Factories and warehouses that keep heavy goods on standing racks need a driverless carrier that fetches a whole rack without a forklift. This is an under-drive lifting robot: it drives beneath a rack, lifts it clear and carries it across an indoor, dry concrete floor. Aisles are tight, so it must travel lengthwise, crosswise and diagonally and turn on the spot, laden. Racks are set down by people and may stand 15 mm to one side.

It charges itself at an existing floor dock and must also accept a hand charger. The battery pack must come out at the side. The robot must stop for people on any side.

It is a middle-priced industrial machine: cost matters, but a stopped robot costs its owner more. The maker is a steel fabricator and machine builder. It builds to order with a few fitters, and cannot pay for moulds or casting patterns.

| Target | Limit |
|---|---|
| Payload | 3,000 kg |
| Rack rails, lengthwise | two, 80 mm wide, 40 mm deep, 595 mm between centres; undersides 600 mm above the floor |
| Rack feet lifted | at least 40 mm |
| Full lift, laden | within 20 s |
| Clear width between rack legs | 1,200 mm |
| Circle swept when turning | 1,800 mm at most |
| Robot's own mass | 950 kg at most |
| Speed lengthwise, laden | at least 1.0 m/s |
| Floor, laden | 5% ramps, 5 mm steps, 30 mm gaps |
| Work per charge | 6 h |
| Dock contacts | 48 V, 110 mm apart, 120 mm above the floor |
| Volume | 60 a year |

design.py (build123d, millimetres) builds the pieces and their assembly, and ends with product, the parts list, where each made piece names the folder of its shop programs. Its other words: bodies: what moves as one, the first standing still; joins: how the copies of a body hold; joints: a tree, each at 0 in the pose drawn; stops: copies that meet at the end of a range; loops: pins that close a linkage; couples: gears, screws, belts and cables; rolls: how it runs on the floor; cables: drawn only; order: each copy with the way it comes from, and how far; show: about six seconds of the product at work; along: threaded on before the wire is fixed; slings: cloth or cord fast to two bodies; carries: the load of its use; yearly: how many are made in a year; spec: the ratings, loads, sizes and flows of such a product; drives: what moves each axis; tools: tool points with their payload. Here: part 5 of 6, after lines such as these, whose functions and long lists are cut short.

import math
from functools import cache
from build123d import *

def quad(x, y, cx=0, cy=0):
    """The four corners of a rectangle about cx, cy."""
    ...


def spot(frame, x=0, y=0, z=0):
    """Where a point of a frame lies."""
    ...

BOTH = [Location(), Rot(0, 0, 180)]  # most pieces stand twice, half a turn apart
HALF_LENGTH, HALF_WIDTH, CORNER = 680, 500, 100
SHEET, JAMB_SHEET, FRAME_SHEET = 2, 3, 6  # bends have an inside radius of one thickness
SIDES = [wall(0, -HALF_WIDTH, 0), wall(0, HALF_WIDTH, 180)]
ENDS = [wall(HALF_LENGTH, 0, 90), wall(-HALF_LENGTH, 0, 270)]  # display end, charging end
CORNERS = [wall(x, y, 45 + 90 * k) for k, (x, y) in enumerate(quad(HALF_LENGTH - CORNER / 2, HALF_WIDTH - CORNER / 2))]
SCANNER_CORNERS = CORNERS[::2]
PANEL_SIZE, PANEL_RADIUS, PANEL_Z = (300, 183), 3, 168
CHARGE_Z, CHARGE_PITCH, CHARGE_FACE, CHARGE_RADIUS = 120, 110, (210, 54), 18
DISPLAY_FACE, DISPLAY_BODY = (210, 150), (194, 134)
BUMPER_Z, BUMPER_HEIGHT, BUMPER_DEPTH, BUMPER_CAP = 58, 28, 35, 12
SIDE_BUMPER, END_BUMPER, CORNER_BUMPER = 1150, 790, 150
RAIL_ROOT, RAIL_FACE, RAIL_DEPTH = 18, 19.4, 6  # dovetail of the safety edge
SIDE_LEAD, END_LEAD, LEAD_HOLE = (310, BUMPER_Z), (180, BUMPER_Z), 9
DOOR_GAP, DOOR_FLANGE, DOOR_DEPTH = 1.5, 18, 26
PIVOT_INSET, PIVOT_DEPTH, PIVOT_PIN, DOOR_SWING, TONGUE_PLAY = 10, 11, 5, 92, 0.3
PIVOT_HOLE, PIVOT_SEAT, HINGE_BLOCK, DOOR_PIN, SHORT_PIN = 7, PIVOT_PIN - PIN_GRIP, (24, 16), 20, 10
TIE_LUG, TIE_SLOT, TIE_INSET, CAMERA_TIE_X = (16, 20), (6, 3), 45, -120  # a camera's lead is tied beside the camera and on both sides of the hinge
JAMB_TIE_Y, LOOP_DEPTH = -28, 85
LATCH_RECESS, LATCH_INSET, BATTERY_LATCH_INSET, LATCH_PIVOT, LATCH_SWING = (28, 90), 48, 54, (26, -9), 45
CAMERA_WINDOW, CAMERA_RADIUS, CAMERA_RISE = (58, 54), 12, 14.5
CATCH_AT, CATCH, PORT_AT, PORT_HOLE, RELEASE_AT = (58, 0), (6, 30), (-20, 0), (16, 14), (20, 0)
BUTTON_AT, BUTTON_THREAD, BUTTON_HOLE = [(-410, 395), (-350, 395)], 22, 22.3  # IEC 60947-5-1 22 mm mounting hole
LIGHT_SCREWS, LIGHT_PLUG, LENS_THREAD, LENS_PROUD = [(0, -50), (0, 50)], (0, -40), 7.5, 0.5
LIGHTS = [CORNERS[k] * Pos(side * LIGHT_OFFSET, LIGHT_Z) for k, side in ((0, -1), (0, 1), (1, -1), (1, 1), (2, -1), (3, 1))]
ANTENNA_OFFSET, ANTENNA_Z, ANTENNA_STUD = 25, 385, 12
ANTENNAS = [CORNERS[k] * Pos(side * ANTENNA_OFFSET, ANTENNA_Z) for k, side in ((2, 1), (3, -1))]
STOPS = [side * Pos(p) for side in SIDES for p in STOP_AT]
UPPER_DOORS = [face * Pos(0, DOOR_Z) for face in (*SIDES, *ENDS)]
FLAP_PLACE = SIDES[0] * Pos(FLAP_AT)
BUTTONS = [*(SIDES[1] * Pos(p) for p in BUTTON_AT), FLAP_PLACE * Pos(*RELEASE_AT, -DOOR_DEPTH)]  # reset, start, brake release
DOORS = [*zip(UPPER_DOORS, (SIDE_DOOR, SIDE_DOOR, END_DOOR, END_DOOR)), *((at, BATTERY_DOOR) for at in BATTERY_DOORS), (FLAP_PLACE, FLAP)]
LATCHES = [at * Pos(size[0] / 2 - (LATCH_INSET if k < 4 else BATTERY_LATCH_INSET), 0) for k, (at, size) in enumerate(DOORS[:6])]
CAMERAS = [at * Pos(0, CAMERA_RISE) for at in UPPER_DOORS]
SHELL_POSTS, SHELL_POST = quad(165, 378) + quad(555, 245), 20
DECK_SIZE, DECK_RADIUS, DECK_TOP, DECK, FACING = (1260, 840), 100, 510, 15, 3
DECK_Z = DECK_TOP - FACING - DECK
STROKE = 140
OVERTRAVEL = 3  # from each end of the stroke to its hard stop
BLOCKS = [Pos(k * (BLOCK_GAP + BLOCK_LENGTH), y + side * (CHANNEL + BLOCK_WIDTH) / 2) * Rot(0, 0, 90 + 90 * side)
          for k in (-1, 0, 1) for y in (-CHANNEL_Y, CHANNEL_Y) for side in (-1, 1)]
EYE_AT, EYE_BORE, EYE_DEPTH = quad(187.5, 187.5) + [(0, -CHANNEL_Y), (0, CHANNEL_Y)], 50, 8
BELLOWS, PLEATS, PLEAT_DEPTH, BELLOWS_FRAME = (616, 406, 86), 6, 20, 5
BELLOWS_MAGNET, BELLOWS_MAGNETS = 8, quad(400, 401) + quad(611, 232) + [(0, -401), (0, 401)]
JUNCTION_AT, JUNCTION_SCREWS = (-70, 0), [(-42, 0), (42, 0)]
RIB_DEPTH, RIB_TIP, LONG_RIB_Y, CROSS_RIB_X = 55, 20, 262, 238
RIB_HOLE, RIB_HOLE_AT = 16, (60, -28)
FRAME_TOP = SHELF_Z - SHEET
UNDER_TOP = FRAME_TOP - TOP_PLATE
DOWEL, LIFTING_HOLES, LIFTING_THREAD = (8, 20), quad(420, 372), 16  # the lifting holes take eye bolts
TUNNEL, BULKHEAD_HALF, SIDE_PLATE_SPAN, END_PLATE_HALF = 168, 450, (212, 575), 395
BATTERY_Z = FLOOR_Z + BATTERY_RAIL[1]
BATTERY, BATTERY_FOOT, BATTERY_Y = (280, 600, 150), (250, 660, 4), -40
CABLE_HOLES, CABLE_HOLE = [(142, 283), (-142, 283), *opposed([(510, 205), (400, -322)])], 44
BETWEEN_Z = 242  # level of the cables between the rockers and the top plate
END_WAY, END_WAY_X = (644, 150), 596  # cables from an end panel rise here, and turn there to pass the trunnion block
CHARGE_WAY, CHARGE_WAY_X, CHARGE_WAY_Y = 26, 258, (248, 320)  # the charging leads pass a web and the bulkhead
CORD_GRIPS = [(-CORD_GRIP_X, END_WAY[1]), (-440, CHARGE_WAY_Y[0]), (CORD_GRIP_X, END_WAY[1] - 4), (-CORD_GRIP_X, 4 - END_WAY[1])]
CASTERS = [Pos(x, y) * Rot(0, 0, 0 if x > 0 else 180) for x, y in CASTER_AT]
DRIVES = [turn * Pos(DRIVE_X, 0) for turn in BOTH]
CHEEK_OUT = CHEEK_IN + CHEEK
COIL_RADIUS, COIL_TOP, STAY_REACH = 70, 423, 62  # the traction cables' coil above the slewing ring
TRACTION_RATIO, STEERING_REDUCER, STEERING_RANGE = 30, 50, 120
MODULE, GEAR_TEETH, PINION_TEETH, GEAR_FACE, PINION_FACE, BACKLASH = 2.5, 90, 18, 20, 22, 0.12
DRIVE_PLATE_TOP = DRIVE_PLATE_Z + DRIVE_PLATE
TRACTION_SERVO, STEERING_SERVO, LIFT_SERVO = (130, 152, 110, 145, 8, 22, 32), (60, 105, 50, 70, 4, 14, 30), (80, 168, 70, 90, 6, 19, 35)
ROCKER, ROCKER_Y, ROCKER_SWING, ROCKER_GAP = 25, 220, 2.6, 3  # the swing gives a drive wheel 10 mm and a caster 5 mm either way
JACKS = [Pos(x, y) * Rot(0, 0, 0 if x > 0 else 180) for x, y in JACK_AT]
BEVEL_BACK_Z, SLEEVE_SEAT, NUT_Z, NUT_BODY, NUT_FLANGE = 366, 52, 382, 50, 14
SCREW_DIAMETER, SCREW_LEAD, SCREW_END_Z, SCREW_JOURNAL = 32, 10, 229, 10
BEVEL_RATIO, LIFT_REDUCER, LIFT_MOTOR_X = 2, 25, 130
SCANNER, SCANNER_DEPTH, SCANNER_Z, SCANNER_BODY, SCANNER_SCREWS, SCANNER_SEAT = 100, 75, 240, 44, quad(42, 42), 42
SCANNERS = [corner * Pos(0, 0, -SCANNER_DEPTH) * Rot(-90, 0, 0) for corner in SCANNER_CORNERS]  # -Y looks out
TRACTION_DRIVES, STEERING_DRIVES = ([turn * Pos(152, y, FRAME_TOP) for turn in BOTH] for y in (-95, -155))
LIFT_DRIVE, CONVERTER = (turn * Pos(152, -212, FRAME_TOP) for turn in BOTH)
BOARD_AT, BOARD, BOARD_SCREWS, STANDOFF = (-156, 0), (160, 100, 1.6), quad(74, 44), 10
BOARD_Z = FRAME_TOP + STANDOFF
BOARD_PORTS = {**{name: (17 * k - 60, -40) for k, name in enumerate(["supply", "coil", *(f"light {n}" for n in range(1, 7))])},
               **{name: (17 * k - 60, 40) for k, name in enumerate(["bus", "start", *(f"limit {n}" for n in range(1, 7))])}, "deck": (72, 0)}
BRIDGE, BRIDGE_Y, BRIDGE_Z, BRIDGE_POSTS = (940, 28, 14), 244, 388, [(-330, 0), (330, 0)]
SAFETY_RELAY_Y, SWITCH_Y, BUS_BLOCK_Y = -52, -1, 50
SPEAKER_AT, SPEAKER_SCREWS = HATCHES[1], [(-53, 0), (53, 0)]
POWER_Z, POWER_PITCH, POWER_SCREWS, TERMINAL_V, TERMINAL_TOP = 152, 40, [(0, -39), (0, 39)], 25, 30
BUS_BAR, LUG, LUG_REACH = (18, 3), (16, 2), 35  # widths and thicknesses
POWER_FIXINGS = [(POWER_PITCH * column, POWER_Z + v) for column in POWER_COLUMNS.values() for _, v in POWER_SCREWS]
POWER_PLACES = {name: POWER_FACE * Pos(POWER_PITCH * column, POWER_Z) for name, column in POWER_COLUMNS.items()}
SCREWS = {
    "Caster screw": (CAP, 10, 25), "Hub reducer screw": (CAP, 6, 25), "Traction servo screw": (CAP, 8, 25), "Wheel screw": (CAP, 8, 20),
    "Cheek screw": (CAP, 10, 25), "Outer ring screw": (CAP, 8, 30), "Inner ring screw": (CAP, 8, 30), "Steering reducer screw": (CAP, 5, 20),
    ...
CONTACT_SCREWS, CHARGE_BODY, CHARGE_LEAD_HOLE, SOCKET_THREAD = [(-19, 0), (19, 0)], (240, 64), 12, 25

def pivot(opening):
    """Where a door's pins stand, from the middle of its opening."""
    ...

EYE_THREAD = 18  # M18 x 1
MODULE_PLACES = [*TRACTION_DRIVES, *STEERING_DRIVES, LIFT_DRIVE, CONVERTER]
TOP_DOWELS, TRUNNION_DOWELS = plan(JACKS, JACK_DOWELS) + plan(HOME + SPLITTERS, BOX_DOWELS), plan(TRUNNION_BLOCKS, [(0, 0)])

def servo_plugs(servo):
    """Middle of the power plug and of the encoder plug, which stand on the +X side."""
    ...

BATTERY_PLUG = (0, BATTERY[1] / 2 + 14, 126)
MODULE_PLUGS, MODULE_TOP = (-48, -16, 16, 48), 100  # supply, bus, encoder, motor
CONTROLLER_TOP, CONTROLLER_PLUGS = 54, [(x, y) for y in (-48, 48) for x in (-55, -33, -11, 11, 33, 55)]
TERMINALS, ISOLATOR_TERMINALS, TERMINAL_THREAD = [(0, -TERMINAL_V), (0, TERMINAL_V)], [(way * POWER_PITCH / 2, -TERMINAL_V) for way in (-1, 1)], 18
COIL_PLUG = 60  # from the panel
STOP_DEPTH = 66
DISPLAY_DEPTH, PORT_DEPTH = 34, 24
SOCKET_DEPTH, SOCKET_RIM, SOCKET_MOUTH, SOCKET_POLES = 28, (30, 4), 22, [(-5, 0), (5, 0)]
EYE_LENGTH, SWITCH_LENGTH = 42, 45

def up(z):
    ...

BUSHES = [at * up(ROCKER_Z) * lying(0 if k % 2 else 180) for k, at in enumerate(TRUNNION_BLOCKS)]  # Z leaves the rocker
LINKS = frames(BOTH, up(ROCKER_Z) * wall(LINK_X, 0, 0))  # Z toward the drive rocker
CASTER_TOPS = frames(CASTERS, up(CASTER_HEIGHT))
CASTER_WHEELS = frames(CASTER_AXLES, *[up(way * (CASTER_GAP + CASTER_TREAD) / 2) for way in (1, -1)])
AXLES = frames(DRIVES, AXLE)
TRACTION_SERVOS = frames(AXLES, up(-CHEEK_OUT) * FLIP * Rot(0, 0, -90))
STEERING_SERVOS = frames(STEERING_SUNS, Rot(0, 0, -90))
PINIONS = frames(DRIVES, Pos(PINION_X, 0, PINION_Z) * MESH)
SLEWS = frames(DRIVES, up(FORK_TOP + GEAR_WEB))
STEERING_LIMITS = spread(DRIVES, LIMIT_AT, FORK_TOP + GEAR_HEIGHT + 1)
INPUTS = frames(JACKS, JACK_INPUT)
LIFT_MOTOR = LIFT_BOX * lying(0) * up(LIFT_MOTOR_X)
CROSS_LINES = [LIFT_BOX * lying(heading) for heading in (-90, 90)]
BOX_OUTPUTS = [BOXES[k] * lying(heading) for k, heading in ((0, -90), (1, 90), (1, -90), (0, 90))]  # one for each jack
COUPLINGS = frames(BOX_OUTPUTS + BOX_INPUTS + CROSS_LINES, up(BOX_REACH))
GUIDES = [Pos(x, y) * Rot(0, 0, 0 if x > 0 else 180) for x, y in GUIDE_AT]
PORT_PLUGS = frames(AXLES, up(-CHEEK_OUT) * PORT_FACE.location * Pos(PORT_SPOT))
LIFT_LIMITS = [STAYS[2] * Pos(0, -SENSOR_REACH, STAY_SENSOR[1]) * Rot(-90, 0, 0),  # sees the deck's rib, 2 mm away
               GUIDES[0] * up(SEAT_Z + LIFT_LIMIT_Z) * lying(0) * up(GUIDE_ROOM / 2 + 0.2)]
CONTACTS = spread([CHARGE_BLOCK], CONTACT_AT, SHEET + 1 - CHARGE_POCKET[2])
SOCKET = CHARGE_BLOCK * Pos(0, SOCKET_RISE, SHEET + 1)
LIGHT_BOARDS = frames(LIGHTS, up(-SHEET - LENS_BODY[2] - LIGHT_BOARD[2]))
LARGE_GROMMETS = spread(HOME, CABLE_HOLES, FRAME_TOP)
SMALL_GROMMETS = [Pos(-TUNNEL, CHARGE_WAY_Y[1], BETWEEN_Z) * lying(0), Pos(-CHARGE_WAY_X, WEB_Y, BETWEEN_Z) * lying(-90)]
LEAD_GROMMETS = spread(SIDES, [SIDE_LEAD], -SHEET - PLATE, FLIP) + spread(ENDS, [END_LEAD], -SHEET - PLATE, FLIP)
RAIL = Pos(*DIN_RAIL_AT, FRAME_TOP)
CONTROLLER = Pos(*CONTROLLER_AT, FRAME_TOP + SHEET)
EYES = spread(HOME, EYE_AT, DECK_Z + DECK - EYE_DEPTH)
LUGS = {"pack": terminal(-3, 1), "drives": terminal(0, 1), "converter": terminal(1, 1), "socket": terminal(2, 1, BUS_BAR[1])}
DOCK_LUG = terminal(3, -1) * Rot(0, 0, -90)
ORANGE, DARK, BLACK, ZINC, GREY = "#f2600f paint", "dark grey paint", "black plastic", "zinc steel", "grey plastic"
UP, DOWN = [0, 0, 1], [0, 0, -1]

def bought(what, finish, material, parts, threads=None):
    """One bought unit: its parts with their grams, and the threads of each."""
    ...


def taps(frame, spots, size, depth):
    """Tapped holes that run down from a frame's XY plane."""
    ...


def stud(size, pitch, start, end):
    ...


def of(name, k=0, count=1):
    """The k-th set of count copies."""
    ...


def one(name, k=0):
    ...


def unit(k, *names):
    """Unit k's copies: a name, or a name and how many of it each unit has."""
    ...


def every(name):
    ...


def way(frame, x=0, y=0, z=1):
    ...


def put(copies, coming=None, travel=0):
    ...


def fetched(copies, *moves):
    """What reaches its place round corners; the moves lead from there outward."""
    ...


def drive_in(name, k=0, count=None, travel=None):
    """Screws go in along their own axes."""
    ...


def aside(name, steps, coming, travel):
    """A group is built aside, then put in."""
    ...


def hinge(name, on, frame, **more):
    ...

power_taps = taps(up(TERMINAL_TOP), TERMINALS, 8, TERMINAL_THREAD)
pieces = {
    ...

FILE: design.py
    **bought("depth camera 5 V 2 W", BLACK, "ABS", {"Camera": 85}),
    **bought("depth camera 5 V 2 W", "#55585c plastic", "glass", {"Camera glass": 4}),
    **bought("emergency stop button 40 mm, two NC contacts 24 V, in a recessed cup", "#e6d500 plastic", "PA6", {"Stop cup": 25}),
    **bought("emergency stop button 40 mm, two NC contacts 24 V, in a recessed cup", "#c83a3e plastic", "PA6", {"Emergency stop": 70}),
    **bought("push button 22 mm, 24 V", "stainless steel", "stainless steel", {"Push button": 35}, {"Push button": stud(BUTTON_THREAD, 1, 0, -15)}),
    **bought("mounting nut M22 x 1", "nickel", "brass", {"Button nut": 6}, {"Button nut": [{**stud(BUTTON_THREAD, 1, 0, 3)[0], "male": False}]}),
    **bought("Wi-Fi puck antenna 2.4 and 5 GHz", BLACK, "ABS", {"Antenna": 45}, {"Antenna": stud(ANTENNA_STUD, 1.75, 0, -14)}),
    **bought("touch display 7 inch 24 V 6 W", BLACK, "ABS", {"Display": 700}),
    **bought("RJ45 panel socket", BLACK, "PA6", {"Service port": 10}),
    **bought("touch-proof charging socket M25, 2 + 4 poles, 48 V 50 A, with pilot contacts and cap", "nickel", "brass", {"Charge socket": 75}, {"Charge socket": stud(SOCKET_THREAD, 1.5, 0, -SOCKET_DEPTH)}),
    **bought("touch-proof charging socket M25, 2 + 4 poles, 48 V 50 A, with pilot contacts and cap", "#b02a30 rubber", "silicone", {"Socket cap": 4}),
    **bought("photoelectric sensor M18, 24 V 0.5 W", "#2a1620 plastic", "PBT", {"Rack sensor": 30}, {"Rack sensor": stud(EYE_THREAD, 1, 0, -EYE_LENGTH)}),
    **bought("inductive proximity sensor M12, flush, range 4 mm, 24 V 0.2 W", "nickel", "brass", {"Limit switch": 25}, {"Limit switch": stud(12, 1, 0, SWITCH_LENGTH)}),
    **bought("sensor junction box, 6 ports, 24 V", GREY, "PBT", {"Junction box": 120}),
    **bought("safety laser scanner 275 degrees, 24 V 4 W", BLACK, "aluminium", {"Laser scanner": 670}),
    **bought("LiFePO4 battery 48 V 105 Ah with BMS protection and thermistors", "#23303f paint", "steel", {"Battery": 48000}),
    **bought("DC contactor 48 V 200 A, 24 V coil, with precharge and a mirror contact", BLACK, "PBT", {"Contactor": 430}, {"Contactor": power_taps}),
    **{copy: data for name, amps in (("Main fuse", 160), ("Control fuse", 10), ("Charge fuse", 50))
       for copy, data in bought(f"fuse {amps} A 80 V in its holder", GREY, "PBT", {name: 180}, {name: power_taps}).items()},
    **bought("tubular cable lug M8, straight, in an insulating boot", "nickel", "copper", {"Cable lug": 12}),
    **bought("tubular cable lug M8, angled, in an insulating boot", "nickel", "copper", {"Angle lug": 12}),
    **bought("battery isolator switch 48 V 200 A", "#c0281e plastic", "PBT", {"Isolator": 250}, {"Isolator": taps(up(TERMINAL_TOP), ISOLATOR_TERMINALS, 8, TERMINAL_THREAD)}),
    **bought("servo drive 48 V 50 A, 120 A peak, CAN, STO, brake output", "#3a3d42 paint", "aluminium", {"Traction drive": 900}),
    **bought("servo drive 48 V 12 A, 36 A peak, CAN, STO", "#3a3d42 paint", "aluminium", {"Steering drive": 500}),
    **bought("servo drive 48 V 25 A, 60 A peak, CAN, STO, brake output", "#3a3d42 paint", "aluminium", {"Lift drive": 600}),
    **bought("DC-DC converter 48 V to 24 V 240 W", "aluminium", "aluminium", {"Converter": 650}),
    **bought("top hat rail EN 60715 35 x 7.5", ZINC, "steel", {"DIN rail": 60}),
    **bought("configurable safety relay 24 V, 32 inputs, speed monitor for four encoders, two-channel outputs", "#e6c400 plastic", "PA6", {"Safety relay": 480}),
    **bought("Ethernet switch 5 ports 24 V 3 W", "#2f5d8a plastic", "PA6", {"Network switch": 220}),
    **bought("distribution block, two poles, 48 V 200 A, five fused ways", GREY, "PA6", {"Bus block": 420}),
    **bought("navigation controller with inertial sensor and Wi-Fi, 24 V 25 W", "black paint", "aluminium", {"Controller": 1000}),
    **bought("voice speaker 24 V 5 W", BLACK, "ABS", {"Speaker": 220}),
    "Cheek washer": {"bought": "ISO7089 M10"}, "Dowel": {"bought": f"ISO2338 {DOWEL[0]}x{DOWEL[1]}"},
    "Door pin": {"bought": f"ISO2338 {PIVOT_PIN}x{DOOR_PIN}"}, "Short door pin": {"bought": f"ISO2338 {PIVOT_PIN}x{SHORT_PIN}"},
    "Flap magnet": {"bought": f"MAGNET {CATCH[0]}x{CATCH[1]}"}, "Bellows magnet": {"bought": f"MAGNET {BELLOWS_MAGNET}x{BELLOWS_FRAME}"},
    "Antenna nut": {"bought": "ISO4035 M12"}, "Switch nut": {"bought": "ISO4035 M12x1"}, "Clinch nut": {"bought": "CLINCH M4"},
    "Charge stud": {"bought": "STUD M4x30"}, "Charge nut": {"bought": "ISO4032 M4"}, "Standoff": {"bought": f"STANDOFF M3x{STANDOFF}"},
    **{name: {"bought": f"{standard} M{size}x{length}", "finish": "blackened steel" if name == "Deck screw" else ZINC} for name, (standard, size, length) in SCREWS.items()},
}
bodies, joints, joins, stops, loops, couples, drives = {"frame": ["Base plate-1"]}, [], [], [], [], [], []


def join(kind, *pairs):
    joins.extend([a, b, kind] for a, b in pairs)


def geared(follows, drive, ratio, between):
    """Two parts of one bought reducer."""
    couples.append({"follows": follows, "drive": drive, "ratio": ratio, "between": between, "unit": True})


def welded_frame():
    """MIG fillets throughout. The frame is stress relieved, its seats are milled on the gantry, then it is painted."""
    for k in range(2):
        bulkhead, end = unit(k, "Bulkhead", "End plate")
        join("weld", ("Base plate-1", one("Battery rail", k)), ("Base plate-1", bulkhead), (bulkhead, "Top plate-1"), (end, "Top plate-1"),
             unit(k, "Battery cleat", "Battery rail"), unit(k, "Battery guide", "Bulkhead"))
        for n, side, gusset in zip((2 * k, 2 * k + 1), ((0, 3), (2, 1))[k], of("Gusset", k, 2)[::-1]):
            axle, web, stop = unit(n, "Axle plate", "Web", "Stop rib")
            join("weld", *((axle, plate) for plate in (bulkhead, end, web, stop, gusset, one("Side plate", side))), (bulkhead, gusset), (bulkhead, web), (end, web),
                 *((plate, "Top plate-1") for plate in (web, stop, one("Side plate", side))))
    return [put("Base plate-1"), put(of("Battery rail", 0, 2) + of("Bulkhead", 0, 2), UP, 20), put(of("Battery cleat", 0, 2) + of("Gusset", 0, 4) + of("Battery guide", 0, 2), UP, 220),
            put(of("Axle plate", 0, 4), UP, 70), put(of("Web", 0, 4), UP, 50), put(of("Stop rib", 0, 4), UP, 50),
            put("Top plate-1", UP, 20), *(put(of("Side plate", k, 2), way(SIDES[k]), 30) for k in range(2)), *(put(one("End plate", k), way(ENDS[k]), 30) for k in range(2))]


def grommets():
    steps = []
    for name, places, plates in (("Large grommet", LARGE_GROMMETS, ["Top plate-1"] * len(CABLE_HOLES)), ("Small grommet", SMALL_GROMMETS, ["Bulkhead-2", "Web-3"]),
                                 ("Lead grommet", LEAD_GROMMETS, ["Side plate-1", "Side plate-3", *of("End plate", 0, 2)])):
        for k, (at, plate) in enumerate(zip(places, plates)):
            join("press", (one(name, k), plate))
            steps.append(put(one(name, k), way(at), 18))
    return [*steps, put(of("Cord grip", 0, len(CORD_GRIPS)), DOWN, 12)]


ROCKER_BODIES = [f"{name} {k + 1}" for k in range(2) for name in ("suspension", "caster rocker")]  # one over each caster


def rockers(k):
    """The two rockers of one end get their blocks on the bench, are linked, and go up into the frame as one."""
    (main, lever), ball, plates = ROCKER_BODIES[2 * k:2 * k + 2], f"link {k + 1}", unit(k, "Drive rocker", "Caster rocker")
    pin, eye, inner, outer = unit(k, "Link pin", "Link eye", "Link bearing inner", "Link bearing outer")
    along, across, built = way(BOTH[k], 1, 0, 0), way(LINKS[k]), []
    for n, name, plate in zip((2 * k, 2 * k + 1), (main, lever), plates):
        bodies[name] = [plate, *unit(n, ("Trunnion", 2), ("Rubber bush core", 2), ("Trunnion washer", 2), ("Trunnion screw", 2), "Caster plate", ("Caster screw", 4))]
        joints.append({**hinge(name, "frame", BUSHES[2 * n]), "axis": along, "range": [-ROCKER_SWING, ROCKER_SWING], "holds_by": unit(2 * n, "Rubber bush", "Rubber bush core")})
        steps = [put(plate)]
        for m in (2 * n, 2 * n + 1):
            trunnion, housing, out = *unit(m, "Trunnion", "Trunnion block"), way(BUSHES[m])
            join("weld", (trunnion, plate))
            join("press", (one("Rubber bush", m), housing))
            steps += [put(trunnion, out, 52), *aside(f"trunnion block {m + 1}", [put(housing), put(unit(m, "Rubber bush", "Rubber bush core"), along, 52)], out, 54),
                      put(one("Trunnion washer", m), out, 5), drive_in("Trunnion screw", m, 1)]
        built.append(steps)
    bodies[main].append(pin)
    bodies[lever] += [eye, outer]
    bodies[ball] = [inner]
    joints.append({**hinge(ball, main, LINKS[k]), "type": "slide"})
    loops.append({"between": [lever, ball], "at": spot(LINKS[k]), "axis": along})
    stops.extend([{"joint": main, "at": -ROCKER_SWING, "between": [plates[0], one("Stop rib", 2 * k)]}, {"joint": main, "at": ROCKER_SWING, "between": [eye, "Top plate-1"]}])
    dowels = [one("Dowel", len(TOP_DOWELS) + m) for m in range(4 * k, 4 * k + 4)]
    join("weld", (eye, plates[1]))
    join("press", (pin, plates[0]), (outer, eye), *((copy, "Top plate-1") for copy in dowels))
    linked = [*built[0], put(pin, way(LINKS[k], z=-1), 40), *aside(lever, [built[1][0], put(eye, across, 5), *built[1][1:], put([inner, outer], across, 16)], way(LINKS[k], z=-1), 180),
              put(of("Trunnion shim", k, 4), UP, 5)]
    return [put(dowels, DOWN, 12), *aside(f"rockers {k + 1}", linked, DOWN, 240), drive_in("Trunnion block screw", k, 8)]


def caster(k):
    swivel = f"caster {k + 1}"
    bodies[swivel] = of("Caster fork", k)
    joints.append(hinge(swivel, ROCKER_BODIES[k], CASTER_TOPS[k]))
    for n in (2 * k, 2 * k + 1):
        bodies[f"caster wheel {n + 1}"] = of("Caster wheel", n)
        joints.append({**hinge(f"caster wheel {n + 1}", swivel, CASTER_WHEELS[n]), "axis": [0, 1, 0]})
    fixing = of("Caster screw", k, 4)
    return [put(unit(k, "Caster plate", "Caster fork", ("Caster wheel", 2)), DOWN, 170),
            *(fetched(pair, (DOWN, 26), (way(CASTERS[k], 0, side, 0), 10), (DOWN, 170)) for side, pair in ((-1, fixing[::3]), (1, fixing[1:3])))]


def drive_unit(k):
    """The four dowels are pressed into the bare gear on the bench; it is then lowered onto both cheeks, with the wheel between them."""
    rocking, steer, roll, pinion, steer_rotor, rotor = (f"{name} {k + 1}" for name in ("suspension", "steering", "traction", "steering pinion", "steering rotor", "traction rotor"))
    bodies[rocking] += unit(k, "Drive plate", ("Pillar", 4), ("Pillar screw", 4), ("Stop pin", 2), ("Limit switch", 2), ("Switch nut", 2), "Steering reducer", "Steering servo", "Slewing ring inner",
                            "Stay", ("Stay screw", 2), ("Inner ring screw", 6), ("Steering reducer screw", 4), ("Steering servo screw", 4))
    bodies.update({
        steer: unit(k, "Steering gear", "Steering dog", "Slewing ring outer", "Motor cheek", "Outer cheek", "Hub reducer", "Traction servo", "Hub bearing outer", "Port plug", "Cable saddle",
                    ("Outer ring screw", 8), ("Cheek screw", 2), ("Outer cheek screw", 2), ("Cheek washer", 2), ("Cheek dowel", 4), ("Saddle screw", 2), ("Hub reducer screw", 6), ("Traction servo screw", 4)),
        roll: unit(k, "Wheel hub", "Tyre", "Hub reducer output", "Hub bearing inner", ("Wheel screw", 6)),
        pinion: unit(k, "Steering pinion", "Steering reducer output", "Shaft washer", "Washer screw"),
        steer_rotor: unit(k, "Steering rotor", "Steering sun"),
        rotor: unit(k, "Traction rotor", "Traction sun")})
    joints.extend([
        hinge(steer, rocking, SLEWS[k], range=[-STEERING_RANGE, STEERING_RANGE]),
        {**hinge(roll, steer, AXLES[k]), "axis": [0, 1, 0]}, {**hinge(rotor, steer, TRACTION_SERVOS[k]), "axis": [0, 1, 0]},
        hinge(pinion, rocking, PINIONS[k]), hinge(steer_rotor, rocking, STEERING_SERVOS[k])])
    couples.append({"follows": pinion, "drive": steer, "ratio": -GEAR_TEETH / PINION_TEETH, "between": unit(k, "Steering pinion", "Steering gear")})
    geared(steer_rotor, pinion, STEERING_REDUCER, unit(k, "Steering sun", "Steering reducer output"))
    geared(rotor, roll, TRACTION_RATIO, unit(k, "Traction sun", "Hub reducer output"))
    drives.extend([{"joint": steer, "by": unit(k, "Steering servo", "Steering rotor"), "rated": 280, "peak": 560, "speed": 72},
                   {"joint": roll, "by": unit(k, "Traction servo", "Traction rotor"), "rated": 180, "peak": 384, "speed": 600, "brake": True}])
    dowels = of("Cheek dowel", k, 4)
    join("glue", unit(k, "Tyre", "Wheel hub"))  # the tread is cast onto the primed hub by a wheel maker
    join("press", unit(k, "Hub bearing inner", "Wheel hub"), unit(k, "Port plug", "Motor cheek"), *((copy, one("Steering gear", k)) for copy in (one("Steering dog", k), *dowels)),
         *((copy, one("Drive plate", k)) for copy in of("Stop pin", k, 2)))
    join("clamp", unit(k, "Steering sun", "Steering rotor"), unit(k, "Traction sun", "Traction rotor"))
    out, back = way(AXLES[k]), way(TRACTION_SERVOS[k])
    carrier = [put(one("Drive plate", k)), put(unit(k, ("Stop pin", 2), ("Limit switch", 2), "Stay"), UP, 62), drive_in("Stay screw", k, 2),
               put(of("Switch nut", k, 2), UP, 30),
               put(unit(k, "Steering reducer", "Steering reducer output", "Steering sun"), UP, 45), drive_in("Steering reducer screw", k, 4, 100),
               put(unit(k, "Steering servo", "Steering rotor"), UP, 35), drive_in("Steering servo screw", k, 4),
               put(one("Steering pinion", k), DOWN, 25), put(one("Shaft washer", k), DOWN, 10), drive_in("Washer screw", k, 1)]
    wheel = [put(one("Wheel hub", k)), put(one("Tyre", k), back, 66), put(unit(k, "Hub bearing inner", "Hub bearing outer"), out, 18)]
    turntable = [put(one("Steering gear", k)), put(dowels, DOWN, 20), put(one("Steering dog", k), way(DRIVES[k], -1, 0, 0), 20),
                 put(one("Cable saddle", k), DOWN, 25), drive_in("Saddle screw", k, 2)]
    fork = [put(one("Motor cheek", k)), put(unit(k, "Hub reducer", "Hub reducer output", "Traction sun"), out, 20), drive_in("Hub reducer screw", k, 6),
            put(unit(k, "Traction servo", "Traction rotor"), back, 35), drive_in("Traction servo screw", k, 4), put(one("Port plug", k), way(PORT_PLUGS[k]), 10),
            *aside(f"wheel {k + 1}", wheel, out, 52), drive_in("Wheel screw", k, 6), put(one("Outer cheek", k), out, 17),
            *aside(f"turntable {k + 1}", turntable, UP, 25), drive_in("Cheek screw", k, 2), put(of("Cheek washer", k, 2), DOWN, 10), drive_in("Outer cheek screw", k, 2),
            put(unit(k, "Slewing ring inner", "Slewing ring outer"), UP, 26), drive_in("Outer ring screw", k, 8)]
    return [put(of("Pillar", k, 4), UP, 70), *aside(f"carrier {k + 1}", carrier, UP, 80), drive_in("Pillar screw", k, 4), *aside(f"fork {k + 1}", fork, DOWN, 260), drive_in("Inner ring screw", k, 6)]


def coupled(n, driver, driven):
    """Coupling n between a gearbox's shaft and a made one. Gives its hubs with the spider, and its shells."""
    hubs, shells = of("Coupling", n, 2), of("Coupling shell", n, 2)
    join("clamp", *zip(hubs, (driver, driven)), *zip(shells, (driver, driven)))
    return [*hubs, one("Coupling spider", n)], shells


def shelled(shells, n):
    """Half shells are slid under the shafts from the side."""
    return fetched(shells, (DOWN, 11), (way(COUPLINGS[n], 0, 1, 0), 60), (UP, 80))


def lift_train():
    """Servo, gearbox, splitters and cross shafts. Each gearbox stands on two dowels."""
    bodies.update({"lift rotor": ["Lift rotor-1", "Lift sun-1"], "lift carrier": ["Lift carrier-1"]})
    joints.extend([hinge("lift carrier", "frame", LIFT_MOTOR), hinge("lift rotor", "frame", LIFT_MOTOR)])
    join("clamp", ("Lift sun-1", "Lift rotor-1"))
    dowels = of("Dowel", 0, len(TOP_DOWELS))
    join("press", *((copy, "Top plate-1") for copy in dowels))
    geared("lift carrier", "cross shaft 1", -1, ["Lift carrier-1", "Lift gearbox output-1"])
    geared("lift rotor", "lift carrier", LIFT_REDUCER, ["Lift sun-1", "Lift carrier-1"])
    drives.append({"joint": "lift", "by": ["Lift servo-1", "Lift rotor-1"], "rated": 45000, "peak": 60000, "speed": 9.3, "brake": True})  # as the drive's current is limited; downward, to 9 kN
    geared_motor = [put(["Lift gearbox-1", "Lift carrier-1", "Lift sun-1", *of("Lift gearbox output", 0, 2)]),
                    put(["Lift servo-1", "Lift rotor-1"], way(LIFT_MOTOR), 38), drive_in("Lift servo screw", travel=170)]
    steps = [put(dowels, UP, 12), *aside("lift motor", geared_motor, UP, 20), drive_in("Gearbox screw", 0, 4)]
    for k, jacks in enumerate(((0, 3), (1, 2))):
        name, shaft, keys = f"cross shaft {k + 1}", one("Cross shaft", k), of("Key", 4 + k, 2)
        driver, driven = one("Lift gearbox output", k), one("Splitter shaft", 4 + k)
        (inner, inner_shells), (outer, outer_shells) = coupled(6 + k, driver, shaft), coupled(4 + k, driven, shaft)
        bodies[name] = [shaft, *keys, *inner, *outer, *inner_shells, *outer_shells, driver, driven]
        joints.append(hinge(name, "frame", CROSS_LINES[k]))
        geared(name, f"pinion shaft {jacks[0] + 1}", -1, [driven, one("Splitter shaft", jacks[0])])
        join("press", *((key, shaft) for key in keys))
        line = [put(shaft), put(keys, UP, 8), put(inner, UP, 40), put(outer, UP, 40), put([inner_shells[1], outer_shells[1]], DOWN, 30)]
        steps += [put([one("Splitter", k), driven, *(one("Splitter shaft", j) for j in jacks)], UP, 20), drive_in("Gearbox screw", 1 + k, 4),
                  *aside(f"coupled {name}", line, UP, 80), shelled([inner_shells[0], outer_shells[0]], 6 + k)]
    return steps

def jack(k):
    """It stands on the screw tube's pilot and a dowel. The three shims set the bevel pair's mesh and the spindle's end float.
    The thrust bearing is pressed onto the sleeve by its inner ring, before the ball nut covers the sleeve's end; the pinion goes in after the spindle."""
    turning, line = f"ball nut {k + 1}", f"pinion shaft {k + 1}"
    shaft, keys, washer, nipples = one("Pinion shaft", k), of("Key", k, 2), 2 + k, of("Grease nipple", k, 2)
    inners, outers = of("Pinion bearing inner", k, 2), of("Pinion bearing outer", k, 2)
    jaws, shells = coupled(k, one("Splitter shaft", k), shaft)
    bodies.update({turning: [*unit(k, "Nut sleeve", "Ball nut", "Bevel wheel", "Wheel shim", "Thrust bearing inner", "Top bearing inner", ("Nut screw", 4)), nipples[1]],
                   line: [shaft, *keys, *inners, *jaws, *shells, *unit(k, "Bearing spacer", "Bevel pinion", "Pinion shim", "Splitter shaft"), *unit(washer, "Shaft washer", "Washer screw")]})
    bodies["deck"] += unit(k, "Ball screw", "Head bearing", "Slide washer", "Lift flange", "Level shim", "Cross pin", "Guide post", "Stop collar", "Collar screw")
    joints.extend([hinge(turning, "frame", JACKS[k] * up(NUT_Z)), hinge(line, "frame", INPUTS[k])])
    geared(turning, "lift", -360 / SCREW_LEAD, unit(k, "Ball nut", "Ball screw"))
    couples.append({"follows": line, "drive": turning, "ratio": -BEVEL_RATIO, "between": unit(k, "Bevel pinion", "Bevel wheel")})
    join("press", *((copy, shaft) for copy in keys + inners), *((copy, one("Cartridge", k)) for copy in outers), unit(k, "Cross pin", "Ball screw"),
         unit(k, "Thrust bearing inner", "Nut sleeve"), unit(k, "Top bearing inner", "Nut sleeve"),
         *((copy, one("Guide housing", k)) for copy in of("Guide bush", k, 2)))
    inward, outward = way(INPUTS[k]), way(BOX_OUTPUTS[k])
    cartridge = [put(one("Cartridge", k)), put([inners[0], outers[0]], outward, 14), put(one("Bearing spacer", k), inward, 40),
                 put([inners[1], outers[1]], inward, 14), put(shaft, inward, 80), put(one("Pinion shim", k), outward, 30), put(keys, UP, 8),
                 put(one("Bevel pinion", k), outward, 30), put(one("Shaft washer", washer), outward, 10), drive_in("Washer screw", washer, 1)]
    spindle = [put(one("Jack cover", k)), put(one("Cover shim", k), DOWN, 16), put(unit(k, "Top bearing inner", "Top bearing outer"), DOWN, 16), put(one("Nut sleeve", k), DOWN, 25),
               put(one("Bevel wheel", k), DOWN, 85), put(one("Wheel shim", k), DOWN, 25), put(unit(k, "Thrust bearing inner", "Thrust bearing outer"), DOWN, 25),
               put(unit(k, "Ball nut", "Ball screw"), UP, 160), drive_in("Nut screw", k, 4), put(nipples[1], UP, 60),
               put(one("Head bearing", k), UP, 8), put(one("Slide washer", k), UP, 5), put(one("Lift flange", k), UP, 30), put(one("Cross pin", k), outward, 52)]
    housed = [put(one("Jack housing", k)), *aside(f"spindle {k + 1}", spindle, UP, 145),
              *aside(f"cartridge {k + 1}", cartridge, inward, 50), drive_in("Cartridge screw", k, 4), put(nipples[0], outward, 8)]
    return [put(one("Screw tube", k), UP, 62), *aside(f"jack {k + 1}", housed, UP, 70), drive_in("Jack screw", k, 4),
            put(jaws, UP, 80), shelled(shells, k), put(one("Level shim", k), UP, 5)]


def guide(k):
    upper, lower = of("Guide bush", k, 2)
    steps = [put(one("Guide housing", k)), put(upper, UP, 35), put(lower, DOWN, 150), put(one("Guide post", k), UP, 245), put(one("Stop collar", k), DOWN, 30), drive_in("Collar screw", k, 1),
             put(one("Grease nipple", 2 * len(JACKS) + k), way(GUIDES[k], 1, 0, 0), 8)]
    return [*aside(f"guide {k + 1}", steps, UP, 55), drive_in("Guide screw", k, 4)]


DOOR_COPIES = [*of("Side door", 0, 2), *of("End door", 0, 2), *of("Battery door", 0, 2), "Flap-1"]
JAMB_COPIES = [*of("Side jamb", 0, 2), *of("End jamb", 0, 2), *of("Battery jamb", 0, 2), "Flap jamb-1"]


def hung_door(k):
    """A door is fitted out, then pinned into its jamb."""
    (at, size), leaf, post, name = DOORS[k], DOOR_COPIES[k], JAMB_COPIES[k], f"door {k + 1}"
    behind, after = way(at, z=-1), {}
    steps, later, out, bushes = [put(leaf)], [], [(behind, 200), (DOWN, 200)], of("Door bush", k, 2)
    if k < len(UPPER_DOORS):
        pins = of("Door pin", k, 2)
        pinning = [fetched(pin, (inward, 40), (way(at, 1, 0, 0), 25), *out) for pin, inward in zip(pins, (UP, DOWN))]
        join("press", *zip(pins, of("Hinge block", k, 2)))
    else:
        pins = of("Short door pin", k - len(UPPER_DOORS), 2)
        pinning = [fetched(pins[1], (UP, 11), (behind, 22), (DOWN, 40), *out), fetched(pins[0], (DOWN, 11), *out)]
    if k < len(LATCHES):
        case, lever = unit(k, "Latch", "Latch lever") if k < len(CAMERAS) else unit(k - len(CAMERAS), "Battery latch", "Battery latch lever")
        bodies.update({name: [leaf, case, *unit(k, "Latch frame", ("Latch screw", 2))], f"latch {k + 1}": [lever]})
        after = {"after": {f"latch {k + 1}": LATCH_SWING}}
        join("weld", (one("Latch frame", k), leaf))
        steps.append(put(one("Latch frame", k), behind, 30))
        later = [fetched([case, lever], *out), fetched(of("Latch screw", k, 2), *out)]
    else:
        bodies[name] = [leaf, "Flap knob-1", "Knob screw-1"]
        steps += [put("Flap knob-1", way(at), 10), drive_in("Knob screw")]
    if k < len(CAMERAS):
        bodies[name] += unit(k, "Camera frame", ("Tie lug", 2), "Camera", "Camera glass", ("Camera screw", 2))
        join("weld", *((copy, leaf) for copy in unit(k, "Camera frame", ("Tie lug", 2))))
        steps += [put(unit(k, "Camera frame", ("Tie lug", 2)), behind, 30), put(unit(k, "Camera", "Camera glass"), behind, 30), drive_in("Camera screw", k, 2)]
    joints.append({**hinge(name, "frame", at * Pos(pivot(size), 0, -PIVOT_DEPTH)), "axis": DOWN, "range": [0, DOOR_SWING], **after})
    if after:  # the latch's own trigger catch keeps its lever shut
        joints.append({**hinge(f"latch {k + 1}", name, LATCHES[k] * Pos(0, *LATCH_PIVOT)), "axis": way(at, -1, 0, 0), "range": [0, LATCH_SWING], "holds_by": [lever, case]})
    bodies[name] += bushes
    join("press", *((pin, post) for pin in pins), *((copy, leaf) for copy in bushes))
    return [*aside(f"leaf {k + 1}", [*steps, put(bushes, DOWN, 5)], way(at), 45), *pinning, *later]


def electrics():
    join("snap", *((f"{name}-1", "DIN rail-1") for name in ("Safety relay", "Network switch", "Bus block")))
    nuts, door_side = of("Clinch nut", 2, len(POWER_FIXINGS)), way(SIDES[1])
    join("press", *((copy, "Control panel-1") for copy in of("Standoff", 0, 4)), *((copy, "Power panel-1") for copy in nuts))  # clinched
    return [put("Battery-1", way(SIDES[0]), 820), drive_in("Battery stop screw"),
            *aside("power panel", [put("Power panel-1"), put(nuts, way(SIDES[0]), 5)], door_side, 170), *(fetched(of("Battery screw", k, 2), (UP, 17), (way(SIDES[k]), 160)) for k in range(2)),
            put([*of("Contactor", 0, 2), "Main fuse-1", "Control fuse-1", "Charge fuse-1", "Isolator-1"], door_side, 170), drive_in("Power screw"),
            put([*of("Short bus bar", 0, 2), "Long bus bar-1"], door_side, 130), put([*of("Cable lug", 0, len(LUGS)), "Angle lug-1"], door_side, 130), drive_in("Terminal screw"),
            *aside("control panel", [put("Control panel-1"), put(of("Standoff", 0, 4), DOWN, 12), put("IO board-1", UP, 10), drive_in("Board screw")], UP, 20),
            put([*of("Traction drive", 0, 2), *of("Steering drive", 0, 2), "Lift drive-1", "Converter-1", "DIN rail-1", "Controller-1", "Speaker-1", "Stay-3"], UP, 20),
            drive_in("Module screw"), drive_in("Stay screw", 2, 2), put(["Safety relay-1", "Network switch-1", "Bus block-1"], UP, 20),
            *(step for k, at in enumerate(LIFT_LIMITS) for step in (put(one("Limit switch", 4 + k), way(at), 22), put(one("Switch nut", 4 + k), way(at), 42))),
            put(of("Bridge post", 0, 4), UP, 110), put(of("Cable bridge", 0, 2), UP, 120), drive_in("Bridge screw")]


def scanners():
    """Each goes in on its mount through the finished skirt, and comes out that way."""
    steps = []
    for k, at in enumerate(SCANNER_CORNERS):
        mounted = [put(one("Scanner mount", k)), put(one("Laser scanner", k), UP, 10), drive_in("Scanner screw", k, 4)]
        steps += [*aside(f"scanner {k + 1}", mounted, way(at), 140), drive_in("Mount screw", k, 2), put(one("Scanner cover", k), way(at), 10), drive_in("Scanner cover screw", k, 4)]
    return steps


def skirt():
    steps = []
    for k in range(2):
        join("weld", unit(k, "Battery jamb", "Side skirt"))
        join("snap", unit(k, "Side safety edge", "Side rail"), unit(k, "End safety edge", "End rail"))
        wings = {2 * k: of("Clinch nut", 2 * k, 4) + of("Clinch nut", 4 + k, 4), 3 - 2 * k: of("Clinch nut", 3 - 2 * k, 4)}
        join("press", *((copy, one("Side skirt", k)) for nuts in wings.values() for copy in nuts))  # clinched
        wall_steps = [put(one("Side skirt", k)), put(one("Battery jamb", k), way(SIDES[k], z=-1), 30),
                      *(put(nuts, way(CORNERS[corner], z=-1), 5) for corner, nuts in wings.items()), *hung_door(4 + k)]
        steps += [put(one("End skirt", k), way(ENDS[k]), 150), *aside(f"skirt {k + 1}", wall_steps, way(SIDES[k]), 110)]
    steps.append(drive_in("Shelf screw"))
    rail_screws = every("Rail screw")
    for k in range(2):
        for name, face, fixing in (("Side", SIDES[k], rail_screws[4 * k:4 * k + 4]), ("End", ENDS[k], rail_screws[8 + 3 * k:11 + 3 * k])):
            steps += [put(one(f"{name} rail", k), way(face), 10), put(fixing, way(face), 22), put(one(f"{name} safety edge", k), way(face), 10)]
    for k in range(4):
        join("snap", unit(k, "Corner safety edge", "Corner rail"))
        steps += [put(one("Corner pane", k), way(CORNERS[k]), 10), drive_in("Pane screw", k, 2), put(one("Corner rail", k), way(CORNERS[k]), 10),
                  drive_in("Corner rail screw", k, 2), put(one("Corner safety edge", k), way(CORNERS[k]), 10)]
    join("snap", ("Display-1", "Display panel-1"))
    join("press", *((copy, "Charge panel-1") for copy in of("Charge stud", 0, 2)))  # clinched
    out, behind = way(ENDS[1]), way(ENDS[1], z=-1)
    charging = [put("Charge panel-1"), put(of("Charge stud", 0, 2), out, 32), put("Charge block-1", behind, 32), put(of("Charge nut", 0, 2), behind, 8),
                put(of("Charge contact", 0, 2), out, 12), drive_in("Contact screw"), put(["Charge socket-1", "Socket cap-1"], out, 30)]
    return [*steps, put("Display panel-1", way(ENDS[0]), 10), drive_in("Panel screw", 0, 4), put("Display-1", way(ENDS[0]), 36),
            *aside("charging panel", charging, out, 32), drive_in("Panel screw", 1, 4)]


def shell():
    """TIG: the corner seams are closed and ground, the rest is stitched from inside; powder coated after welding."""
    upper, walls, waists = (0, 1, 2, 3, 6), ["Near shell-1", "Far shell-1", *of("End shell", 0, 2)], ["Display waist-1", "End waist-1"]

    def in_wall(name, places):
        return [(one(name, k), walls[spot(at).Y > 0]) for k, at in enumerate(places)]

    join("weld", *((side, end) for side in walls[:2] for end in walls[2:]), *((JAMB_COPIES[k], walls[k % 6]) for k in upper), *(("Shell floor-1", copy) for copy in walls),
         *((copy, other) for copy in of("Well wall", 0, 2) for other in (*walls[:2], "Ledge-1")), *((copy, "Shell floor-1") for copy in of("Side waist", 0, 2) + waists))
    join("glue", ("Flap magnet-1", "Flap jamb-1"), *in_wall("Light lens", LIGHTS))
    join("snap", ("Service port-1", "Flap jamb-1"), *in_wall("Stop cup", STOPS))
    jambs = []
    for k in range(len(UPPER_DOORS)):
        blocks = of("Hinge block", k, 2)
        join("weld", *((copy, JAMB_COPIES[k]) for copy in blocks))
        jambs += aside(f"jamb {k + 1}", [put(JAMB_COPIES[k]), put(blocks[0], DOWN, 5), put(blocks[1], UP, 5)], DOWN, 145)
    steps = [put(walls[0]), put(walls[2], way(ENDS[0]), 70), put(walls[3], way(ENDS[1]), 70), put(walls[1], way(SIDES[1]), 30),
             *jambs, put("Flap jamb-1", DOWN, 140), put("Well wall-1", DOWN, 165), put("Well wall-2", DOWN, 165), put("Ledge-1", DOWN, 130),
             put("Shell floor-1", DOWN, 10), put(of("Side waist", 0, 2), DOWN, 10), put(waists, DOWN, 10),
             put("Flap magnet-1", way(FLAP_PLACE), 35), put("Service port-1", way(FLAP_PLACE), 52),
             put("Push button-3", way(FLAP_PLACE), 66), fetched("Button nut-3", (way(FLAP_PLACE, z=-1), 200), (DOWN, 200))]
    for k, at in enumerate(LIGHTS):
        light, behind = [put(one("Light lens", k)), put(one("Light board", k), way(at, z=-1), 10), drive_in("Light screw", k, 2)], way(at, z=-1)
        steps += [{"group": f"light {k + 1}", "steps": light}, fetched(f"@light {k + 1}", (behind, 10), (DOWN, 10), (behind, 200), (DOWN, 200))]
    for k, at in enumerate(ANTENNAS):
        steps += [put(one("Antenna", k), way(at), 16), fetched(one("Antenna nut", k), (way(at, z=-1), 200), (DOWN, 200))]
    steps += [*(put(unit(k, "Stop cup", "Emergency stop"), way(at), 70) for k, at in enumerate(STOPS)), put(of("Push button", 0, 2), way(SIDES[1]), 40),
              fetched(of("Button nut", 0, 2), (way(SIDES[1], z=-1), 200), (DOWN, 200)), *(step for k in upper for step in hung_door(k))]
    return [put(of("Shell post", 0, len(SHELL_POSTS)), UP, 10), *aside("shell", steps, UP, 215), drive_in("Shell screw")]


def deck():
    ribs = of("Cross rib", 0, 2), of("Long rib", 0, 2)
    bodies["deck"] = ["Deck-1", *ribs[0], *ribs[1], "Deck facing-1", "Junction box-1", "Upper bellows frame-1", *of("Block", 0, len(BLOCKS)), *of("Rack sensor", 0, len(EYES)),
                      *of("Post bush", 0, len(GUIDES)), *(copy for name in ("Deck screw", "Post screw", "Block screw", "Bellows screw", "Junction screw") for copy in every(name))]
    # The range runs from hard stop to hard stop; the controller uses 0 to STROKE.
    joints.append({"name": "lift", "type": "slide", "on": "frame", "moves": "deck", "at": [0, 0, DECK_Z], "axis": UP, "range": [-OVERTRAVEL, STROKE + OVERTRAVEL]})
    stops.extend([{"joint": "lift", "at": -OVERTRAVEL, "between": ["Guide post-1", "Guide bush-1"]}, {"joint": "lift", "at": STROKE + OVERTRAVEL, "between": ["Stop collar-1", "Guide bush-2"]}])
    magnets, rims = of("Bellows magnet", 0, len(BELLOWS_MAGNETS)), ["Lower bellows frame-1", "Upper bellows frame-1"]
    join("glue", ("Deck facing-1", "Deck-1"), *(("Bellows-1", rim) for rim in rims), *((copy, rims[0]) for copy in magnets))
    join("weld", *((copy, "Deck-1") for pair in ribs for copy in pair), *((a, b) for a in ribs[0] for b in ribs[1]))  # MIG, stitched; flattened, milled and plated after welding
    join("magnet", *((copy, "Ledge-1") for copy in magnets))
    steps = [put("Deck-1"), put(ribs[0], DOWN, 10), put(ribs[1], DOWN, 60), put("Deck facing-1", UP, 5), put(of("Block", 0, len(BLOCKS)), UP, 10), drive_in("Block screw"), put(of("Rack sensor", 0, len(EYES)), UP, 52),
             put("Junction box-1", DOWN, 10), drive_in("Junction screw"), put(["Bellows-1", *rims], DOWN, 10), drive_in("Bellows screw"), put(magnets, DOWN, 8)]
    return [*aside("deck", steps, UP, 60), drive_in("Deck screw"), put(of("Post bush", 0, len(GUIDES)), UP, 25), drive_in("Post screw")]


last = deck()
order = [*welded_frame(), *grommets(), *rockers(0), *rockers(1), *(step for k in range(4) for step in caster(k)), *drive_unit(0), *drive_unit(1), *lift_train(),
         *(step for k in range(4) for step in jack(k)), *(step for k in range(4) for step in guide(k)), *electrics(), *skirt(), *shell(), *scanners(), *last]

# ---------------------------------------------------------------- the harness

RED, BLUE, POWER, SIGNAL, SAFETY, DATA = "#c0281e rubber", "#1f3f8f rubber", "#e07a1a rubber", "grey rubber", "#e6c400 rubber", "#2e8b57 rubber"
WORLD = Location()
laid = {-1: 0, 1: 0}  # cables on each bridge so far


def lead(frame, *points, body="frame"):
    """Corners of a cable's way, from its plug outward."""
    return [(body, spot(frame, *p)) for p in points]


def cable(d, finish, corners, bend=0):
    """Each corner is rounded to four diameters or to bend, as far as its legs allow."""
    legs = [b - a for (_, a), (_, b) in zip(corners, corners[1:])]
    room = [leg.length / (1 if k in (0, len(legs) - 1) else 2) for k, leg in enumerate(legs)]
    heads = [leg.normalized() for leg in legs]
    through = [(*corners[0], heads[0])]
    for k, (body, corner) in enumerate(corners[1:-1]):
        back = min((bend or 4 * d) * math.tan(math.radians(heads[k].get_angle(heads[k + 1]) / 2)), room[k], room[k + 1])
        through += [(body, corner - heads[k] * back, heads[k]), (body, corner + heads[k + 1] * back, heads[k + 1])]
    through.append((*corners[-1], heads[-1]))
    return {"d": d, "finish": finish, "through": [list(p) for p, before in zip(through, [None, *through]) if not before or (p[1] - before[1]).length > 1]}


def risen(corners, z):
    """A lead that ends below the bridges goes straight up to their level."""
    last = corners[-1][1]
    return corners + lead(WORLD, (last.X, last.Y, z)) if last.Z < BRIDGE_Z - 5 else corners


def hop(d, finish, a, b, rise):
    """From plug to plug, over the modules."""
    return cable(d, finish, risen(a, BRIDGE_Z + rise) + risen(b, BRIDGE_Z + rise)[::-1])


def bridged(d, finish, outer, inner):
    """From the rim along the nearer bridge, in the next free place of its bundle, to a module."""
    start, end = outer[-1][1], inner[-1][1]
    side = 1 if start.Y > 0 else -1
    row, column = divmod(laid[side], 5)
    laid[side] += 1
    y, z = side * (BRIDGE_Y + 6 * column - 10), BRIDGE_Z + 12 + 6 * row
    entry = max(-BRIDGE[0] / 2, min(BRIDGE[0] / 2, start.X))
    along = lead(WORLD, (entry, y, z), (end.X, y, z)) if abs(entry - end.X) > 10 * d else []
    return cable(d, finish, risen(outer, z) + along + risen(inner, z)[::-1])


def plug(module_place, k, shift=0):
    return lead(module_place, (MODULE_PLUGS[k] + shift, 2, MODULE_TOP))


def terminals(y, height, columns, rows):
    """The terminals on top of a rail module, to be taken in turn."""
    return iter([lead(RAIL, (x, y + dy, height)) for dy in rows for x in columns])


def battery_plug(x, *on):
    return lead(Pos(0, BATTERY_Y + BATTERY_PLUG[1], BATTERY_Z + BATTERY_PLUG[2]), (x, 0, 0), *on)


def from_lug(name, z, *on):
    """Up out of a lug's barrel to height z, and on."""
    start = spot(LUGS[name], 0, LUG_REACH, 6)
    return lead(WORLD, start, (start.X, start.Y, z), *on)


def supply_cables():
    bus = terminals(BUS_BLOCK_Y, MODULE_TOP - 40, (-33, -11, 11, 33), (-20, 0))
    (x, y), (other_x, _) = CABLE_HOLES[:2]
    feeds = [lead(RAIL, (dx, BUS_BLOCK_Y + 12, MODULE_TOP - 40)) for dx in (0, -22)]
    out = [cable(10, RED, battery_plug(5, (5, 48, 0)) + from_lug("pack", UNDER_TOP - 6)[::-1]),
           hop(10, RED, from_lug("drives", UNDER_TOP - 14, (x + 11, y + 3, UNDER_TOP - 14)), feeds[0], 22),
           hop(10, BLUE, battery_plug(35, (35, 48, 0), (x - 4, -2, 0)), feeds[1], 22),
           hop(5, RED, from_lug("converter", UNDER_TOP - 10, (other_x + 6, y + 6, UNDER_TOP - 10)), plug(CONVERTER, 0, -5), 14)]
    for place, d in zip(MODULE_PLACES, (12, 12, 7, 7, 9)):
        out.append(hop(d, POWER, next(bus), plug(place, 0), 4 * d - 8))
    return [*out, hop(5, BLUE, next(bus), plug(CONVERTER, 0, 5), 14)]


def charge_cables():
    """One lead is brazed to the back of each dock contact; the socket has a pair of its own. The four run as one bundle over the drive rocker."""
    (rise_x, rise_y), (run_y, hole_y), (low, high) = END_WAY, CHARGE_WAY_Y, (BETWEEN_Z - 4, BETWEEN_Z + 4)
    loop = spot(DOCK_LUG, 0, 16, LUG_REACH + 30)
    ends = {(4, low): lead(DOCK_LUG, (0, 16, LUG_REACH - 13)) + lead(WORLD, loop, (loop.X, loop.Y, low), (loop.X + 8, hole_y + 4, low)),
            (4, high): from_lug("socket", high, (80 - TUNNEL, hole_y + 4, high)),
            **{(-4, z): lead(WORLD, *[(x, BATTERY_Y + BATTERY_PLUG[1] - 6, z - 22) for x in (-55, -95)], (40 - TUNNEL, hole_y - 4, z)) for z in (low, high)}}
    out = []
    for contact, shift, finish in zip(CONTACTS, (4, -4), (RED, BLUE)):
        pad = spot(contact)
        pin = spot(SOCKET, *SOCKET_POLES[pad.Y < 0], -SOCKET_DEPTH)
        for start, z in ((pad, low), (pin, high)):
            way_in = lead(WORLD, start, (-HALF_LENGTH + 52, start.Y, start.Z), (-rise_x - 8, rise_y + shift, z), (-END_WAY_X, rise_y + shift, z), (60 - END_WAY_X, run_y + shift, z),
                          (-CHARGE_WAY_X - shift, run_y + shift, z), (-CHARGE_WAY_X - shift, hole_y + shift, z))
            out.append(cable(7, finish, way_in + ends[shift, z][::-1]))
    return out


def from_end(turn, shift, *points):
    """From an end panel up behind the end plate, and over the caster rocker to the hole in the top plate."""
    (x, y), (hole_x, hole_y) = END_WAY, CABLE_HOLES[2]
    return lead(turn, *points, (x, y + shift, BETWEEN_Z), (END_WAY_X, y + shift, BETWEEN_Z), (hole_x, hole_y + shift + 4, BETWEEN_Z))


def steering_coil(x, drop):
    """Corners of a preformed coil that opens out above the slewing ring and makes two turns, clockwise, up to its stay.
    Steering 120 degrees either way winds it between radii 61 and 82."""
    r, first, top = COIL_RADIUS, (COIL_RADIUS + x) / 2, COIL_TOP - drop
    turns = [(u, v, top - 13 * (6 - k)) for k, (u, v) in enumerate((2 * quad(r, r)[::-1])[1:])]
    return [(x, -first, DRIVE_PLATE_TOP + 4), (-r, -first, top - 108), *turns, (-STAY_REACH - 30, -r, top)]


def motor_cables():
    out = []
    for k, at in enumerate(DRIVES):
        for (_, y, z), d, port, drop in zip(servo_plugs(TRACTION_SERVO), (7, 14), (2, 3), (11, 0)):
            x, face = -y, CHEEK_OUT + z - 12
            on_fork = lead(at, (x, face, 174), (x, face - 26, 174), (x, 26, 224), body=f"steering {k + 1}")
            coil = lead(at, *steering_coil(x, drop), body=f"suspension {k + 1}")
            out.append(cable(d, POWER if port == 3 else DATA, on_fork + coil + risen(plug(TRACTION_DRIVES[k], port, 2 * port - 6), COIL_TOP - drop)[::-1], COIL_RADIUS))
        for (x, y, z), d, port in zip(servo_plugs(STEERING_SERVO), (6, 6), (2, 3)):
            near = lead(STEERING_SERVOS[k], (x + 10, y, z), (x + 38 - y / 3, y, z), (x + 38 - y / 3, 60, z), (x + 110, 60 - y / 3, z), body=f"suspension {k + 1}")
            out.append(bridged(d, POWER if port == 3 else DATA, near, plug(STEERING_DRIVES[k], port, 2 * port - 6)))
    for (x, y, z), d, port in zip(servo_plugs(LIFT_SERVO), (6, 9), (2, 3)):
        out.append(hop(d, POWER if port == 3 else DATA, lead(LIFT_MOTOR, (x + 10, y, z), (x + 42, y, z)), plug(LIFT_DRIVE, port), 33))
    return out


def camera_lead(k):
    """Tied to the door's two lugs and to the jamb's tongue. Between the last two ties lies a loop of 195 mm; the open door needs 115 of it."""
    at, x = UPPER_DOORS[k], pivot(DOORS[k][1])
    lug_z, tongue_z, turn_x = 5 - SHEET - TIE_LUG[1], -DOOR_DEPTH - JAMB_SHEET - 2, x + 15
    on_door = [(0, -36), (0, -56), (CAMERA_TIE_X + 70, -56), (CAMERA_TIE_X + 25, lug_z), (turn_x, lug_z), (turn_x, -LOOP_DEPTH)]
    return (lead(at, *((u, CAMERA_RISE, z) for u, z in on_door), body=f"door {k + 1}")
            + lead(at, (turn_x, JAMB_TIE_Y, -LOOP_DEPTH), (turn_x, JAMB_TIE_Y, tongue_z), body=f"door {k + 1}")
            + lead(at, *((x + 2 * TIE_INSET, JAMB_TIE_Y, z) for z in (tongue_z, -110))))


def signal_cables():
    relay = terminals(SAFETY_RELAY_Y, MODULE_TOP, (-36, -18, 0, 18, 36), (-21, -7, 7, 21))
    switch = terminals(SWITCH_Y, MODULE_TOP - 20, (-35, -21, -7, 7, 21, 35), (0,))
    ports = iter([lead(CONTROLLER, (x + dx, y, CONTROLLER_TOP)) for dx in (-4, 4) for x, y in CONTROLLER_PLUGS])
    board = {name: lead(Pos(*BOARD_AT, BOARD_Z), (*at, BOARD[2])) for name, at in BOARD_PORTS.items()}
    chain = [LIFT_DRIVE, STEERING_DRIVES[0], TRACTION_DRIVES[0], TRACTION_DRIVES[1], STEERING_DRIVES[1]]
    out = [hop(5, RED, plug(CONVERTER, 3), board["supply"], 14), hop(5, RED, plug(CONVERTER, 2), next(ports), 14),
           hop(5, RED, plug(CONVERTER, 1, -6), next(relay), 14), hop(5, RED, plug(CONVERTER, 1, 6), next(switch), 20),
           hop(5, DATA, next(ports), plug(chain[0], 1, -6), 12), *(hop(5, DATA, plug(a, 1, 6), plug(b, 1, -6), 12) for a, b in zip(chain, chain[1:])),
           hop(5, SAFETY, plug(chain[-1], 1, 6), next(relay), 26), hop(5, DATA, next(ports), next(switch), 26), hop(5, DATA, next(ports), board["bus"], 0)]
    out += [hop(4, SAFETY, plug(at, 2, 7), next(relay), 32) for at in TRACTION_DRIVES + STEERING_DRIVES]
    for (x, y), name, port in zip(CABLE_HOLES, ("main contactor", "charge contactor"), (next(relay), board["coil"])):
        z, reach = UNDER_TOP - 6, COIL_PLUG + 20
        coil = lead(POWER_PLACES[name], (0, 0, COIL_PLUG), (0, 0, reach), (0, z - POWER_Z, reach)) + lead(WORLD, (x - 4, y + 8, z))
        out.append(hop(4, SIGNAL, coil, port, 26))
    out.append(hop(5, DATA, battery_plug(-15, (-15, 26, 0), (CABLE_HOLES[1][0], 6, 0)), next(ports), 20))
    for k, turn in enumerate(BOTH):
        (u, z), v = SIDE_LEAD, END_LEAD[0]
        side = lead(turn, (u, -HALF_WIDTH - RAIL_DEPTH, z), (u, 70 - HALF_WIDTH, z), (u, 70 - HALF_WIDTH, BETWEEN_Z), (*CABLE_HOLES[3], BETWEEN_Z))
        end = from_end(turn, 0, (HALF_LENGTH + RAIL_DEPTH, v, z), (END_WAY[0], v, z), (*END_WAY, CHARGE_Z))
        scan = lead(SCANNERS[k] * up(SCANNER_Z + 12), (0, SCANNER / 2 + 10, 0), (0, SCANNER, 0))
        out += [bridged(5, SAFETY, way_in, next(relay)) for way_in in (side, end, scan)]
        out.append(bridged(5, DATA, [(body, p + Vector(4, 4, 0)) for body, p in scan], next(switch)))
    for corner, face, end in zip(CORNERS, (SIDES[0], ENDS[0], SIDES[1], ENDS[1]), 2 * (SIDE_BUMPER / 2, END_BUMPER / 2)):  # from a corner's safety edge to its neighbour's end cap
        out.append(cable(4, SAFETY, lead(corner, (-CORNER_BUMPER / 2, BUMPER_Z, 17)) + lead(face, (end + 8, BUMPER_Z, 21), (end, BUMPER_Z, 21))))
    out += [bridged(5, SAFETY, lead(at, (0, 0, -STOP_DEPTH), (0, 0, -STOP_DEPTH - 30)), next(relay)) for at in STOPS]
    out += [bridged(4, SIGNAL, lead(at, (0, 0, -38), (0, 0, -56), (side, 8, -76)), port) for at, side, port in zip(BUTTONS, (0, -20, -26), (next(relay), board["start"], next(relay)))]
    out += [bridged(3, SIGNAL, lead(at, (0, 0, -14), (0, 0, -60)), next(ports)) for at in ANTENNAS]
    out += [bridged(4, SIGNAL, lead(at, (*LIGHT_PLUG, 0), (*LIGHT_PLUG, -24), (0, 0, -34), (0, 0, -60)), board[f"light {k + 1}"]) for k, at in enumerate(LIGHT_BOARDS)]
    out += [bridged(4, DATA, camera_lead(k), next(ports)) for k in range(len(CAMERAS))]
    pilot = spot(BOTH[1] * SOCKET, 0, 7, -SOCKET_DEPTH)
    out.append(bridged(4, SAFETY, from_end(BOTH[1], -8, pilot, pilot - Vector(20, 0, 0)), next(relay)))
    for k, at in enumerate(STEERING_LIMITS):
        out.append(bridged(4, SIGNAL, lead(at, (0, 0, SWITCH_LENGTH), body=f"suspension {k // 2 + 1}"), board[f"limit {k + 1}"]))
    for k, (at, on) in enumerate(zip(LIFT_LIMITS, ([(40, 25, SWITCH_LENGTH + 24)], []))):
        out.append(bridged(4, SIGNAL, lead(at, (0, 0, SWITCH_LENGTH), (0, 0, SWITCH_LENGTH + 24), *on), board[f"limit {k + 5}"]))
    x, z = HALF_LENGTH - 24, PANEL_Z - 20
    screen = from_end(WORLD, -8, (x, DISPLAY_BODY[0] / 2, z), (x, END_WAY[1] - 8, z))
    out += [bridged(5, DATA, screen, next(ports)), bridged(4, SIGNAL, lead(Pos(*SPEAKER_AT, FRAME_TOP), (0, 0, 40)), next(ports)),
            bridged(5, DATA, lead(FLAP_PLACE * Pos(*PORT_AT, -DOOR_DEPTH - PORT_DEPTH), (0, 0, 0), (0, 0, -30)), next(switch))]
    return [*out, *deck_cables(board["deck"])]


def deck_cables(socket):
    """The rack sensors' leads meet in the junction box; from there a coiled lead, which stretches with the stroke, hangs down to the I/O board."""
    out, box = [], Pos(*JUNCTION_AT, DECK_Z - 14)
    tail, (hole_x, drop) = DECK_Z + DECK - EYE_DEPTH - EYE_LENGTH, RIB_HOLE_AT
    for x, y in EYE_AT:
        east, north = math.copysign(1, x), math.copysign(1, y)
        rib_way = [] if x else [(-north * hole_x, y, DECK_Z + drop), (-north * hole_x, north * (LONG_RIB_Y - 40), DECK_Z + drop)]
        port = [(east * u, north * 16, 0) for u in (65, 35)] if x else [(0, north * v, 0) for v in (60, 30)]
        out.append(cable(4, SIGNAL, lead(WORLD, (x, y, tail), (x, y, tail - 19), *rib_way, body="deck") + lead(box, *port, body="deck")))
    turns = [(u, v, -50 - 3.5 * k) for k, (u, v) in enumerate(7 * quad(17, 17)[::-1])][:-3]
    coil = lead(box, (*turns[0][:2], -14), *turns[:13], body="deck") + lead(box, *turns[13:])
    return [*out, cable(5, SIGNAL, coil + lead(WORLD, socket[0][1] + Vector(0, 0, 24)) + socket)]
